Network installers who wire offices and small data rooms need an empty 24-port keystone patch panel, one rack unit high. They end each cable in a jack of their own choice, fit the jack from behind, secure the cables and connect an earth lead. Patch cords then plug in from the front, so the jacks must not stand proud of the face. A single jack must be changeable from behind with the panel in the rack.

It works in dry indoor cabinets. We expect to sell 30,000 a year to price-conscious buyers, so cost matters a great deal, but the panel must feel solid when a cord is plugged in.

| Need | Target or limit |
|---|---|
| Rack | 19 inch, 1U, EIA-310 / IEC 60297: face 482.6 ± 0.4 mm wide, at most 44.45 mm high; M6 screws on 465.1 × 31.75 mm centres; everything behind the ears at most 450 mm wide |
| Depth from the face | at most 170 mm |
| Mass, empty | at most 0.9 kg |
| Jack | nose 14.5 × 16 mm; tilted in from the rear, lower edge first; holds in sheet 1.4–1.6 mm thick, in an opening 14.7–14.9 × 19.3–20 mm; nose ends 8.3 mm ahead of that sheet, its underside level with the opening's lower edge |
| Plugging and unplugging | 50 N at any port, no lasting bend |
| Cables | each secured by its own 2.5 mm tie; 50 N in all, with at most 3 mm of sag |
| Sideways pull on the cables | 100 N, no lasting bend |
| Earth | one point for an M4 ring lug; at most 0.1 ohm to it from any jack and from the face |
| Edges | none sharp to a hand or a cable |

# The design

**Two planes, one painted and one bare**

The jack sets the layout. Its nose ends 8.3 mm ahead of the sheet that holds it, so if the jacks latch into the face itself, they stick out by that much. Paint on the latch edges would also insulate them. A moulded plastic frame could form both planes in one shot, but plastic is roughly ninety times less stiff than steel, and 24 jacks would still need an earth strip. I use two steel sheets: a painted face with ports, and a nickel plated retaining plate whose front lies 8.5 mm behind the face. The noses end 0.2 mm under the surface.

The jack wants sheet of 1.4 to 1.6 mm, so I take 1.5 mm mild steel, S235, for every piece. The design needs about 63,000 mm² of sheet: × 1.5 mm × 7.85 × 10⁻⁶ kg/mm³ = 0.74 kg. In 2 mm it would be 0.99 kg, over the limit.

Twenty-four ports must fit between the ears. At 17.4 mm pitch, ports 14.9 mm wide leave webs of 2.5 mm, which a die can pierce. Four groups of six, 107 mm apart, put the outer port edges 211.45 mm from the middle, inside the 225 mm that the rack allows.

The face is a channel with flanges 12.6 mm deep. A 50 N push in the middle, between rack screws 465 mm apart, gives 50 × 465 / 4 = 5,800 N·mm. At the weakest section, through a port and the flange slots, I get about 570 mm⁴ with the far edge 10 mm away: roughly 100 MPa, against a yield of 235. Notches 3 × 3 mm end the bends before the ears.

**Getting the jack in**

Powder takes 0.08 mm from each edge, so ports of 14.9 × 16.6 mm become 14.74 × 16.44. The latch openings are 14.9 × 19.4 mm. Their sills lie 8.2 mm under the centre line, level with the coated ports, so all the vertical play is above the nose.

The nose swings up about the sill on a radius of √(16² + 8.3²) = 18.0 mm. When its corner reaches the back of the face, 7 mm ahead, it is 16.6 mm above the sill, but the port's top edge is only 16.42 mm above it. The jack would jam. A 0.9 mm, 45 degree lead-in behind each top edge lets it pass with about 0.2 mm to spare. Above each latch opening, 9 mm stays free for a blade to release the latch, except over the outermost 1 mm at the two end ports.

**Holding a plated plate in a painted channel**

Spot welding the plate in before coating would paint the latch edges; welding it afterwards would burn the paint. Screws at its ends alone are too few: 50 N over 429 mm gives 5,360 N·mm on a section worth 7.2 mm³ at the openings, or about 750 MPa. The plate needs support all along, without 14 more fasteners.

So the flanges hold it as a bayonet. Seven tabs at the top and seven at the bottom, 67 mm apart, go into stepped slots. The plate enters 7.2 mm to the left and 1.5 mm low, through entries in the lower flange, then lifts and slides right into seats 1.8 mm wide. Shoulders beside the lower tabs stand on the flange and set the height. The five inner pairs of seats are offset 0.15 mm forward and back in turn, so the coat springs the plate slightly and it can't rattle.

Four M3 screws lock it, driven into standoffs 7 mm long that are welded behind the face. An 8 mm screw passes a 0.4 mm washer and two sheets, which leaves 4.6 mm in the thread.

**Cables that sag and cables that pull**

A round rod across the back is the obvious cheap support. A 7 mm rod would sag about 2.1 mm between its ends, within the limit, but ties slide along it, so a sideways tug reaches the jack. I choose a folded bar, 38 mm wide, with both long edges turned down 9 mm. Its weakest section has about 390 mm⁴, so 50 N spread over 429 mm sags it 0.6 mm. A flat strip 38 mm wide, with the same windows, would sag nearly 40 mm.

Four windows leave 24 T-shaped tie points. The necks are 4.5 mm long, and between their corner radii 2.9 mm stays straight for a 2.5 mm tie. The bar's front edge is 98 mm behind the retaining plate, which leaves room for jacks, bending cables and a hand.

Two side arms carry the bar. Their feet sit behind the retaining plate under the same four screws. The cable load acts 117 mm behind the feet: 50 × 117 / 2 / 30 gives about 100 N on each upper screw, which is little for an M3.

The sideways pull is harder. If one rivet held each end of the bar, the arms would be free cantilevers: 50 N × 102 mm on a web of 25.5 × 1.5 mm is about 530 MPa. Two rivets 22 mm apart, on arm lips that widen from 6 to 12.5 mm, make stiff corners instead.

**The earth path**

Jacks touch the plated latch edges, and current runs through the plate, the clamped feet and the right arm to an M4 screw at its tail. The screw faces rearward, above and beside the cables. A drawn collar gives it 2.8 mm of thread. The standoffs are stainless, with ends masked from the powder, so they bond the face. Toothed washers bite the arms under the screws.

**Making and assembling it**

At 720,000 ports a year, cutting them one by one is out. The sheet pieces come from progressive dies, except the flat retaining plate, which needs only a short piercing die. The face is pierced and folded; a press then coins its edges and lead-ins, trims the ports to size and slots the flanges from the side. Coining breaks the edges by 0.3 mm on the face and the bar. The retaining plate gets only 0.2 mm, so the jacks keep their hold. The die that backs the flanges from within bevels the slots' wide ends by 0.2 mm too. The arms are small enough to tumble. Standoffs, screws, washers and rivets are bought.

The order is: weld the standoffs, coat the face, and plate the other pieces loose. Slide in the retaining plate. Rivet the arms to the bar, set this frame against the plate and drive four screws from behind. The bar and the earth tab stand in the way of a straight key, so a ball-end key leans in past them. The earth screw goes in last.

**Check against the brief**

- Rack: met. 482.6 mm wide, 43.8 mm high once coated, 444 mm over the arms; the slots are on the standard centres.
- Depth: met, 152 mm, or 154 with a 2 mm ring lug under the earth screw.
- Mass: met, about 0.75 kg with hardware.
- Jack fit: met on nominal sizes, with openings of 14.9 × 19.4 mm in 1.5 mm sheet. That width is the upper limit, so its tolerance may only run downward. The swing clearance is small, so the tolerances and the coat must be added up before release, and a gauge jack should prove each batch.
- Changing one jack from behind: met on access, with 9 mm over the latch for a blade and 98 mm between plate and bar.
- Plugging, 50 N: to be tested. The face has margin. If the strip under the openings carried everything between two tabs, it would see about 215 MPa; the rest of the plate shares the load.
- Cable ties: met, 24 points.
- Sag: to be tested. I expect 1.0 to 1.4 mm with the arms and face included.
- Sideways, 100 N: to be tested, and the weakest point. I estimate 175 MPa at the arms' bend relief, but a sharper local peak there or at the foot may yield barely above 100 N, short of the 1.5 margin I would like. This stays open: the local peaks must be worked out before I release the arms, and if they are too high, the arms need thicker sheet or more width at the relief and the foot.
- Earth: to be tested.
- Edges: met. In the 14 flange slots only the narrow seats stay square inside, because the tabs reach only 1.2 mm into the flange and a 0.3 mm round would take a quarter of that. A tab fills each seat to within 0.4 mm, so no finger gets in. A finger can find the wide ends, above all the lower entries, so these are bevelled: 0.2 mm along their inner edges and 0.3 mm at the entries' corners. The bevels end 0.2 mm short of the tabs.
- Cost: not costed. Dies, pieces and assembly still have to be priced at 30,000 a year.

One more trade-off: the right arm also carries the earth screw, so the cable support can't be left off.

design.py (build123d, millimetres) builds the pieces and their assembly, and ends with product, the parts list, where each made piece names the folder of its shop programs. Its other words: joins: how the copies of a body hold; order: each copy with the way it comes from, and how far; stands: false if it is held, hung or bolted down; mounted: what a wall, door or bench holds; carries: the load of its use; yearly: how many are made in a year; spec: the ratings, loads, sizes and flows of such a product; tools: tool points with their payload.

FILE: design.py
"""Empty 24-port keystone patch panel, 19 inch, 1U, with a rear cable manager."""
from build123d import *


# Sheet
T = 1.5  # all pieces
FRONT_R, REAR_R = 1.2, 1.5  # inside bend radii of the front plate and of the plated pieces
CORNER_R, BREAK_R, SLOT_R = 3, 0.8, 0.5  # corners of outlines, of small steps, and of openings
COIN = 0.3  # coined edge break of the front plate and the cable bar; the arms are tumbled
LATCH_COIN = 0.2  # less on the retaining plate, whose edges the jacks catch on
SLOT_COIN = 0.2  # bevel inside the wide ends of the flange slots; it ends short of the tabs

# Rack face: EIA-310, 19 inch, 1U
WIDTH, HEIGHT = 482.6, 43.65
RACK_X, RACK_Z = 465.1, 31.75
EAR_SLOT_L, EAR_SLOT_W = 11.5, 7
DEPTH = 152

# Bought: weld standoff M3, ISO 4762 M3x8, ISO 7045 M4x8, DIN 6797 A3.2 and A4.3, solid rivet 3
STANDOFF_D, STANDOFF_L = 6, 7
ARM_THREAD, EARTH_THREAD, SCREW_L = 3, 4, 8
CAP_D, CAP_H, KEY_AF, KEY_D = 5.5, 3, 2.5, 1.5
PAN_D, PAN_H, PAN_R = 8, 3.1, 1.7
RECESS_L, RECESS_W, RECESS_D = 4.4, 1, 2
ARM_WASHER_D, ARM_WASHER_BORE, ARM_WASHER_T = 6, 3.2, 0.4
WASHER_D, WASHER_BORE, WASHER_T = 8, 4.3, 0.5
TEETH, TOOTH_H, TOOTH_GAP = 8, 0.7, 1
RIVET_D, RIVET_HEAD_D, RIVET_HEAD_H = 3, 5.25, 1.8

# Ports: keystone, jack face 14.5 x 16
GROUPS, GROUP_PITCH = 4, 107
PORTS, PORT_PITCH = 6, 17.4
PORT_W, PORT_H = 14.9, 16.6  # 0.16 less once coated
LEAD_IN = 0.9  # chamfer coined behind each port's top edge: the nose of a jack that is hooked on the sill swings in under it
LATCH_H = 19.4  # keystone latch opening
LATCH_Y = T + STANDOFF_L  # face to retaining plate: the jack's nose ends just under the face
SILL_Z = -8.2  # level with the port's coated lower edge, so that all the play lies over the nose
LATCH_Z = SILL_Z + LATCH_H / 2

# Front channel
FLANGE_L = 441
FLANGE_D = 12.6
RELIEF_W, RELIEF_D = 3, 3
RELIEF_X = (FLANGE_L + RELIEF_W) / 2

# Bayonet between the flanges and the retaining plate
TABS, TAB_PITCH, TAB_W = 7, 67, 4.5
SEAT_L, SEAT_W = 5.3, 1.8  # narrow end of a stepped slot; it stops the tab when the openings are in line
WEAVE = (0, -1, 1, -1, 1, -1, 0)  # the inner seats bear on back and front in turn: their coat springs the plate, so it can't rattle
SLIDE, STEP = 7.2, 1.3  # length of the wide end, and how much wider it is
SHOULDER_W, SHOULDER_Z = 2, T + 0.1 - HEIGHT / 2  # beside each lower tab: it stands on the coated flange and sets the sills' height
LIFT = 1.5  # the plate comes in so much lower, for its upper tabs to pass the flange
PLATE_TOP = HEIGHT / 2 - T - 0.3
PLATE_BOTTOM, TAB_Z = LIFT - PLATE_TOP, PLATE_TOP + LIFT

# Four screws clamp the arms' feet and the retaining plate to the standoffs, and lock the bayonet
SCREW_X, SCREW_Z, SCREW_PITCH = 214.5, 0.5, 30
CLEARANCE_D = 3.6

# Arms
ARM_X, ARM_H = FLANGE_L / 2, 38  # ARM_X: inner faces
ARM_BOTTOM, ARM_TOP = SCREW_Z - ARM_H / 2, SCREW_Z + ARM_H / 2
FOOT_Y, FOOT_W = LATCH_Y + T, 6  # the foot passes beside the end jack, with a lug over it and a lug under it
LUG_W, LUG_L, LUG_R = ARM_H - SCREW_PITCH, 10, 2  # LUG_R: at its root
LIP_Y, LIP_END, LIP_Z, LIP_R = 28, 144, -12, 2  # LIP_Z: its underside
LIP_W, GUSSET_W, GUSSET_YS = 6, 12.5, (50, 90)  # behind the jacks it widens, against a sideways pull of the cables
LIP_RELIEF_R = 3
TAIL_Y = DEPTH - PAN_H - WASHER_T  # the earth tab faces the rear, above and beside the cables
EARTH_L, EARTH_H, EARTH_X, COLLAR_H = 16.5, 11, 211.5, 1.3
EARTH_Z = ARM_TOP - EARTH_H / 2

# Cable bar, riveted under the arms' lips
BAR_Y, BAR_W, BAR_LIP_H = 127, 38, 9
RIVET_X, RIVET_PITCH, RIVET_HOLE_D = ARM_X - 2 * RIVET_D, 22, 3.2
WINDOW_L, WINDOW_W, WINDOW_R = 97, 15, 2
WINDOW_Y = -4  # front edge, from the middle of the bar
TIE_PITCH, NECK_W, NECK_L, HEAD_W, HEAD_L = 16.5, 5.5, 4.5, 9, 4.5


def row(count, pitch, middle=0):
    return [middle + (i - (count - 1) / 2) * pitch for i in range(count)]


GROUP_XS = row(GROUPS, GROUP_PITCH)
PORT_XS = [x for group in GROUP_XS for x in row(PORTS, PORT_PITCH, group)]
TIE_XS = [x for group in GROUP_XS for x in row(PORTS, TIE_PITCH, group)]
TAB_XS = row(TABS, TAB_PITCH)
SCREW_ZS = row(2, SCREW_PITCH, SCREW_Z)
SCREWS = [(x, z) for x in (-SCREW_X, SCREW_X) for z in SCREW_ZS]
RIVET_YS = row(2, RIVET_PITCH, BAR_Y)


def channel(width, depth, radius):
    """Section of a folded U: its back on the y axis, its legs toward +x."""
    with BuildSketch() as section:
        with Locations((depth, 0)):
            RectangleRounded(2 * depth, width, radius + T)
            RectangleRounded(2 * (depth - T), width - 2 * T, radius, mode=Mode.SUBTRACT)
            Rectangle(depth, width, align=(Align.MIN, Align.CENTER), mode=Mode.SUBTRACT)
    return section.sketch


def rims(part):
    """Edges between the cut faces of a stamping and the two sides of its sheet."""
    sides = [face for face in part.faces() if 2 * face.area > T * face.outer_wire().length]  # wider than the sheet is thick
    edges = [edge for face in sides for edge in face.edges()]
    return ShapeList(edge for edge in edges if edges.count(edge) == 1)


def stepped_slots(entry):
    """Corners of each slot of a flange; with an entry, the wide end opens to the rear instead of the front."""
    for x, weave in zip(TAB_XS, WEAVE):
        front, rear = row(2, SEAT_W, LATCH_Y + T / 2 + weave * (SEAT_W - T) / 2)
        mouth, end = row(2, SEAT_L, x)
        wide = [(mouth, rear), (mouth, FLANGE_D + 1), (mouth - SLIDE, FLANGE_D + 1), (mouth - SLIDE, front)] if entry else [
            (mouth - SLIDE, rear), (mouth - SLIDE, front - STEP), (mouth - STEP, front - STEP), (mouth, front)]
        yield [(end, front), (end, rear), *wide]


def make_front_plate():
    # Powder coated channel with two rack ears; origin in the middle of the face
    with BuildPart() as plate:
        with BuildSketch(Plane.YZ):
            add(channel(HEIGHT, FLANGE_D, FRONT_R))
        extrude(amount=RELIEF_X, both=True)
        with BuildSketch(Plane.XZ):  # ears
            RectangleRounded(WIDTH, HEIGHT, CORNER_R)
            Rectangle(2 * RELIEF_X, HEIGHT, mode=Mode.SUBTRACT)
        extrude(amount=-T)
        with BuildSketch(Plane.XZ):  # bend reliefs, rack slots, ports
            with GridLocations(2 * RELIEF_X, HEIGHT, 2, 2):
                SlotOverall(2 * RELIEF_D, RELIEF_W, rotation=90)
            with GridLocations(RACK_X, RACK_Z, 2, 2):
                SlotOverall(EAR_SLOT_L, EAR_SLOT_W)
            with Locations([(x, 0) for x in PORT_XS]):
                RectangleRounded(PORT_W, PORT_H, SLOT_R)
        extrude(amount=-FLANGE_D, mode=Mode.SUBTRACT)
        fillet(plate.edges().filter_by(Axis.Z).group_by(Axis.Y)[-1], CORNER_R)
        at_reliefs = plate.edges().filter_by(Axis.Y).group_by(lambda e: abs(e.center().Z))[-1]
        fillet(at_reliefs.group_by(lambda e: abs(e.center().X))[1], BREAK_R)
        for side in (1, -1):  # stepped slots, those of the lower flange with entries
            with BuildSketch() as slots:
                for corners in stepped_slots(entry=side < 0):
                    Polygon(*corners, align=None)
                fillet(slots.vertices(), SLOT_R)
            extrude(amount=side * HEIGHT, mode=Mode.SUBTRACT)
        flanges = plate.faces().filter_by(Plane.XY).filter_by(lambda f: f.area > FLANGE_L).sort_by(Axis.Z)
        seats = [e for f in flanges[1:3] for e in f.edges() if e.center().Y < FLANGE_D - 0.1 and abs(e.center().X) < SCREW_X]
        fillet([e for e in rims(plate) if e not in seats], COIN)  # round, for the powder; the tabs' seats stay square inside
        for side in (1, -1):  # bevels inside the slots' wide ends, where no tab bears
            with BuildSketch(Plane.XY.offset(side * (HEIGHT / 2 - T))) as wide_ends:
                for (_, front), (_, rear), *wide in stepped_slots(entry=side < 0):
                    corners = [(wide[0][0], front), *wide[1:]] if side < 0 else [(wide[-1][0], rear), *wide]
                    Polygon(*corners, align=None)
                fillet(wide_ends.vertices(), SLOT_R)
                offset(amount=SLOT_COIN)
            extrude(amount=side * (SLOT_COIN + SLOT_R / 2), taper=45, mode=Mode.SUBTRACT)
        with BuildSketch():  # bevels on the corners of the lower flange's entries
            with Locations([(x - SEAT_L / 2 - way, FLANGE_D) for x in TAB_XS for way in (0, SLIDE)]):
                RegularPolygon(COIN, 4)
        extrude(amount=-HEIGHT, mode=Mode.SUBTRACT)
        with BuildSketch(Plane.XZ.offset(-T)):  # lead-ins, which run out round the upper corners
            with Locations([(x, PORT_H / 2 - SLOT_R) for x in PORT_XS]):
                SlotOverall(PORT_W + 2 * LEAD_IN, 2 * (SLOT_R + LEAD_IN))
        extrude(amount=LEAD_IN + SLOT_R / 2, taper=45, mode=Mode.SUBTRACT)
    return plate.part


def make_retaining_plate():
    # The jacks latch into it and are earthed by it; origin on its front, behind the middle of the face
    with BuildPart() as plate:
        with BuildSketch(Plane.XZ):
            with Locations((0, (PLATE_TOP + PLATE_BOTTOM) / 2)):
                RectangleRounded(2 * ARM_X, PLATE_TOP - PLATE_BOTTOM, CORNER_R)
            with Locations([(x, 0) for x in TAB_XS]):  # tabs and shoulders; their small corner radii are left out
                Rectangle(TAB_W, 2 * TAB_Z)
            with Locations([(x + TAB_W / 2, SHOULDER_Z) for x in TAB_XS]):
                Rectangle(SHOULDER_W, PLATE_BOTTOM - SHOULDER_Z, align=Align.MIN)
            with Locations([(x, LATCH_Z) for x in PORT_XS]):  # keystone latch openings
                RectangleRounded(PORT_W, LATCH_H, SLOT_R, mode=Mode.SUBTRACT)
            with Locations(SCREWS):
                Circle(CLEARANCE_D / 2, mode=Mode.SUBTRACT)
        extrude(amount=-T)
        chamfer(rims(plate), LATCH_COIN)
    return plate.part


def make_right_arm():
    # Origin where its inner plane meets the face's centre line
    bend, relief_y, earth_bottom = REAR_R + T, LIP_Y - 2 * LIP_RELIEF_R, ARM_TOP - EARTH_H
    with BuildPart() as arm:
        with BuildSketch(Plane.XY.offset(ARM_BOTTOM)):  # web, with the foot and the earth tab folded in
            with Locations((T, (FOOT_Y + TAIL_Y) / 2)):
                add(channel(TAIL_Y - FOOT_Y, EARTH_L, REAR_R), rotation=180)
        extrude(amount=ARM_H)
        with BuildSketch(Plane.YZ) as web:  # its outline, with the lip's bend relief
            Polygon((0, ARM_BOTTOM), (relief_y, ARM_BOTTOM), (relief_y, LIP_Z + bend), (LIP_END, LIP_Z + bend),
                    (LIP_END, earth_bottom), (DEPTH, earth_bottom), (DEPTH, ARM_TOP), (0, ARM_TOP), align=None)
            fillet(web.vertices().sort_by_distance((relief_y, ARM_BOTTOM))[0], CORNER_R)
            fillet(web.vertices().sort_by_distance((LIP_END, earth_bottom))[0], BREAK_R)
            with Locations((LIP_Y - LIP_RELIEF_R, LIP_Z + bend)):
                Circle(LIP_RELIEF_R, mode=Mode.SUBTRACT)
        extrude(amount=EARTH_L, both=True, mode=Mode.INTERSECT)
        with BuildSketch(Plane.XZ.offset(-FOOT_Y)) as scrap:  # the foot, cut back to its two lugs
            with Locations((T - FOOT_W, 0)):
                Rectangle(EARTH_L, HEIGHT, align=(Align.MAX, Align.CENTER))
            with Locations([(0, z) for z in SCREW_ZS]):
                RectangleRounded(2 * LUG_L, LUG_W, CORNER_R, mode=Mode.SUBTRACT)
            fillet(scrap.vertices().group_by(Axis.X)[-1].sort_by(Axis.Y)[2:4], LUG_R)
            with Locations([(SCREW_X - ARM_X, z) for z in SCREW_ZS]):
                Circle(CLEARANCE_D / 2)
        extrude(amount=-T, mode=Mode.SUBTRACT)
        fillet(arm.edges().filter_by(Axis.Y).group_by(Axis.X)[0], CORNER_R)
        with BuildSketch(Plane.XZ.offset(-LIP_Y)):  # lip: its bend, then its flat
            with Locations((-REAR_R, LIP_Z + bend)):
                Circle(bend)
                Circle(REAR_R, mode=Mode.SUBTRACT)
                Rectangle(bend, bend, align=(Align.MIN, Align.MAX), mode=Mode.INTERSECT)
        extrude(amount=LIP_Y - LIP_END)
        with BuildSketch(Plane.XY.offset(LIP_Z)) as lip:
            Polygon((-REAR_R, LIP_Y), (-REAR_R, LIP_END), (T - GUSSET_W, LIP_END), (T - GUSSET_W, GUSSET_YS[1]),
                    (T - LIP_W, GUSSET_YS[0]), (T - LIP_W, LIP_Y), align=None)
            fillet(lip.vertices().sort_by(Axis.X)[:-2], LIP_R)
            with Locations([(RIVET_X - ARM_X, y) for y in RIVET_YS]):
                Circle(RIVET_HOLE_D / 2, mode=Mode.SUBTRACT)
        extrude(amount=T)
        with Locations(Pos(EARTH_X - ARM_X, TAIL_Y, EARTH_Z) * Rot(-90, 0, 0)):  # drawn collar, tapped M4
            Cylinder((EARTH_THREAD + T) / 2, T + COLLAR_H, align=(Align.CENTER, Align.CENTER, Align.MAX))
            Hole(EARTH_THREAD / 2, T + COLLAR_H)
    return arm.part


def make_left_arm():
    # Mirror image
    with BuildPart() as arm:
        add(make_right_arm())
        mirror(about=Plane.YZ, mode=Mode.REPLACE)
    return arm.part


def make_cable_bar():
    # The cables are tied down on it; origin in the middle of the deck's top
    with BuildPart() as bar:
        with BuildSketch(Plane.YZ):  # deck and stiffening lips
            add(channel(BAR_W, BAR_LIP_H, REAR_R), rotation=-90)
        extrude(amount=ARM_X, both=True)
        fillet(bar.edges().filter_by(Axis.Y).group_by(Axis.Z)[0], CORNER_R)
        with BuildSketch() as windows:  # a T for a cable tie behind each port
            with Locations([(x, WINDOW_Y + WINDOW_W / 2) for x in GROUP_XS]):
                RectangleRounded(WINDOW_L, WINDOW_W, WINDOW_R)
            with Locations([(x, WINDOW_Y + NECK_L / 2) for x in TIE_XS]):
                Rectangle(NECK_W, NECK_L, mode=Mode.SUBTRACT)
            with Locations([(x, WINDOW_Y + NECK_L + HEAD_L / 2) for x in TIE_XS]):
                Rectangle(HEAD_W, HEAD_L, mode=Mode.SUBTRACT)
            fillet(windows.vertices().filter_by(lambda v: min(abs(v.X - x) for x in TIE_XS) < HEAD_W / 2 + 0.1), BREAK_R)
            with GridLocations(2 * RIVET_X, RIVET_PITCH, 2, 2):
                Circle(RIVET_HOLE_D / 2)
        extrude(amount=-T, mode=Mode.SUBTRACT)
        chamfer(rims(bar), COIN)
    return bar.part


def make_standoff():
    with BuildPart() as standoff:
        Cylinder(STANDOFF_D / 2, STANDOFF_L, align=(Align.CENTER, Align.CENTER, Align.MIN))
        Hole(ARM_THREAD / 2)
    return standoff.part


def make_arm_screw():
    with BuildPart() as screw:
        Cylinder(CAP_D / 2, CAP_H, align=(Align.CENTER, Align.CENTER, Align.MIN))
        Cylinder(ARM_THREAD / 2, SCREW_L, align=(Align.CENTER, Align.CENTER, Align.MAX))
        with BuildSketch(Plane.XY.offset(CAP_H)):
            RegularPolygon(KEY_AF / 2, 6, major_radius=False)
        extrude(amount=-KEY_D, mode=Mode.SUBTRACT)
    return screw.part


def make_earth_screw():
    with BuildPart() as screw:
        Cylinder(PAN_D / 2, PAN_H, align=(Align.CENTER, Align.CENTER, Align.MIN))
        fillet(screw.edges().sort_by(Axis.Z)[-1], PAN_R)
        Cylinder(EARTH_THREAD / 2, SCREW_L, align=(Align.CENTER, Align.CENTER, Align.MAX))
        with BuildSketch(Plane.XY.offset(PAN_H)):  # cross recess
            Rectangle(RECESS_L, RECESS_W)
            Rectangle(RECESS_W, RECESS_L)
        extrude(amount=-RECESS_D, mode=Mode.SUBTRACT)
    return screw.part


def make_toothed_washer(outside, bore, thickness):
    # Its twisted teeth, which bite the plated arm, are drawn flat
    with BuildPart() as washer:
        with BuildSketch():
            Circle(outside / 2)
            Circle(bore / 2, mode=Mode.SUBTRACT)
            with PolarLocations(outside / 2, TEETH):
                Rectangle(2 * TOOTH_H, TOOTH_GAP, mode=Mode.SUBTRACT)
        extrude(amount=thickness)
    return washer.part


def make_rivet():
    # As set, through two sheets
    with BuildPart() as rivet:
        with BuildSketch(Plane.XZ):
            with BuildLine():
                Polyline((0, RIVET_HEAD_H), (0, -T), (RIVET_D / 2, -T), (RIVET_D / 2, 0), (RIVET_HEAD_D / 2, 0))
                TangentArc((0, RIVET_HEAD_H), (RIVET_HEAD_D / 2, 0), tangent=(1, 0))
            make_face()
        revolve()
        mirror(about=Plane.XY.offset(-T))
    return rivet.part


if __name__ == "__main__":
    MID, REARWARD = HEIGHT / 2, Rot(-90, 0, 0)
    standoff, screw, rivet = make_standoff(), make_arm_screw(), make_rivet()
    washer = make_toothed_washer(ARM_WASHER_D, ARM_WASHER_BORE, ARM_WASHER_T)
    earth = Pos(EARTH_X, TAIL_Y, MID + EARTH_Z) * REARWARD
    assembly = Compound(children=[
        Pos(0, 0, MID) * make_front_plate(),  # Front plate-1
        Pos(0, LATCH_Y, MID) * make_retaining_plate(),  # Retaining plate-1
        Pos(-ARM_X, 0, MID) * make_left_arm(),  # Left arm-1
        Pos(ARM_X, 0, MID) * make_right_arm(),  # Right arm-1
        Pos(0, BAR_Y, MID + LIP_Z) * make_cable_bar(),  # Cable bar-1
        *[Pos(x, T, MID + z) * REARWARD * standoff for x, z in SCREWS],  # Standoff
        *[Pos(x, FOOT_Y + T, MID + z) * REARWARD * washer for x, z in SCREWS],  # Arm washer
        *[Pos(x, FOOT_Y + T + ARM_WASHER_T, MID + z) * REARWARD * screw for x, z in SCREWS],  # Arm screw
        *[Pos(x, y, MID + LIP_Z + T) * rivet for x in (-RIVET_X, RIVET_X) for y in RIVET_YS],  # Rivet
        earth * make_toothed_washer(WASHER_D, WASHER_BORE, WASHER_T),  # Toothed washer-1
        earth * Pos(0, 0, WASHER_T) * make_earth_screw(),  # Earth screw-1
    ])


def four(name):
    return [f"{name}-{n}" for n in (1, 2, 3, 4)]


product = {
    "name": "Empty 24-port keystone patch panel, 19 inch 1U",
    "yearly": 30000,
    "pieces": {
        "Front plate": {"folder": "front_plate", "material": "mild steel S235", "finish": "#212020 paint"},  # textured powder coat
        "Retaining plate": {"folder": "retaining_plate", "material": "mild steel S235", "finish": "nickel"},
        "Left arm": {"folder": "left_arm", "material": "mild steel S235", "finish": "nickel"},
        "Right arm": {"folder": "right_arm", "material": "mild steel S235", "finish": "nickel"},
        "Cable bar": {"folder": "cable_bar", "material": "mild steel S235", "finish": "nickel"},
        "Standoff": {"bought": "round weld nut (standoff) M3, 6 x 7", "material": "stainless steel 304", "finish": "stainless steel", "grams": 1.2,
                     "threads": [{"male": False, "d": ARM_THREAD, "pitch": 0.5, "from": [0, 0, STANDOFF_L], "to": [0, 0, 0]}]},
        "Arm screw": {"bought": "ISO4762 M3x8", "finish": "zinc steel"},
        "Arm washer": {"bought": "toothed lock washer DIN 6797 A3.2", "material": "spring steel", "finish": "zinc steel", "grams": 0.05},
        "Rivet": {"bought": "RIVET 3x3"},
        "Earth screw": {"bought": "ISO7045 M4x8"},  # the installer's ring lug goes between its head and the washer
        "Toothed washer": {"bought": "toothed lock washer DIN 6797 A4.3", "material": "spring steel", "finish": "zinc steel", "grams": 0.1},
    },
    # Projection welded before coating; their threads and ends stay bare, and bond the front plate to the earth screw
    "joins": [[standoff, "Front plate-1", "weld"] for standoff in four("Standoff")],
    "order": [
        {"put": ["Front plate-1"]},
        {"put": four("Standoff"), "from": [0, 1, 0], "travel": 20},
        {"put": ["Retaining plate-1"], "path": [[-SLIDE, 0, 0], [0, 0, -LIFT], [0, 30, 0]]},  # after coating
        {"group": "manager", "steps": [
            {"put": ["Cable bar-1"]},
            {"put": ["Left arm-1", "Right arm-1"], "from": [0, 0, 1], "travel": 40},
            {"put": four("Rivet"), "from": [0, 0, 1], "travel": 40},  # after plating
        ]},
        {"put": ["@manager"], "from": [0, 1, 0], "travel": 20},
        {"put": four("Arm washer"), "from": [0, 1, 0], "travel": 10},
        {"put": four("Arm screw"), "from": [0, 1, 0], "travel": 10},  # by a ball-end key, which leans inward past the bar and the earth tab
        {"put": ["Toothed washer-1"], "from": [0, 1, 0], "travel": 20},
        {"put": ["Earth screw-1"], "from": [0, 1, 0], "travel": 20},
    ],
    "stands": False,
    "mounted": ["Front plate-1"],  # by four M6 screws in cage nuts, which come loose in a bag and are left out
    "carries": [{"on": ["Cable bar-1"], "newtons": 50}],
    "spec": {
        "size": [WIDTH, DEPTH, HEIGHT],
        "grams": 750,
        "mates": [["Front plate-1", "rack 19 1U"], ["Front plate-1", "keystone hole"], ["Retaining plate-1", "keystone hole"]],
        "swap": {"pull": [0, -1, 0], "grip": "Front plate-1", "tools": True},  # once the four rack screws, which are not captive, are out
        "loads": [{"on": "Retaining plate-1", "newtons": 50, "way": [0, 1, 0], "at": [PORT_XS[10], LATCH_Y, HEIGHT / 2 + SILL_Z]},
                  {"on": "Cable bar-1", "newtons": 100, "way": [1, 0, 0]}],
    },
}
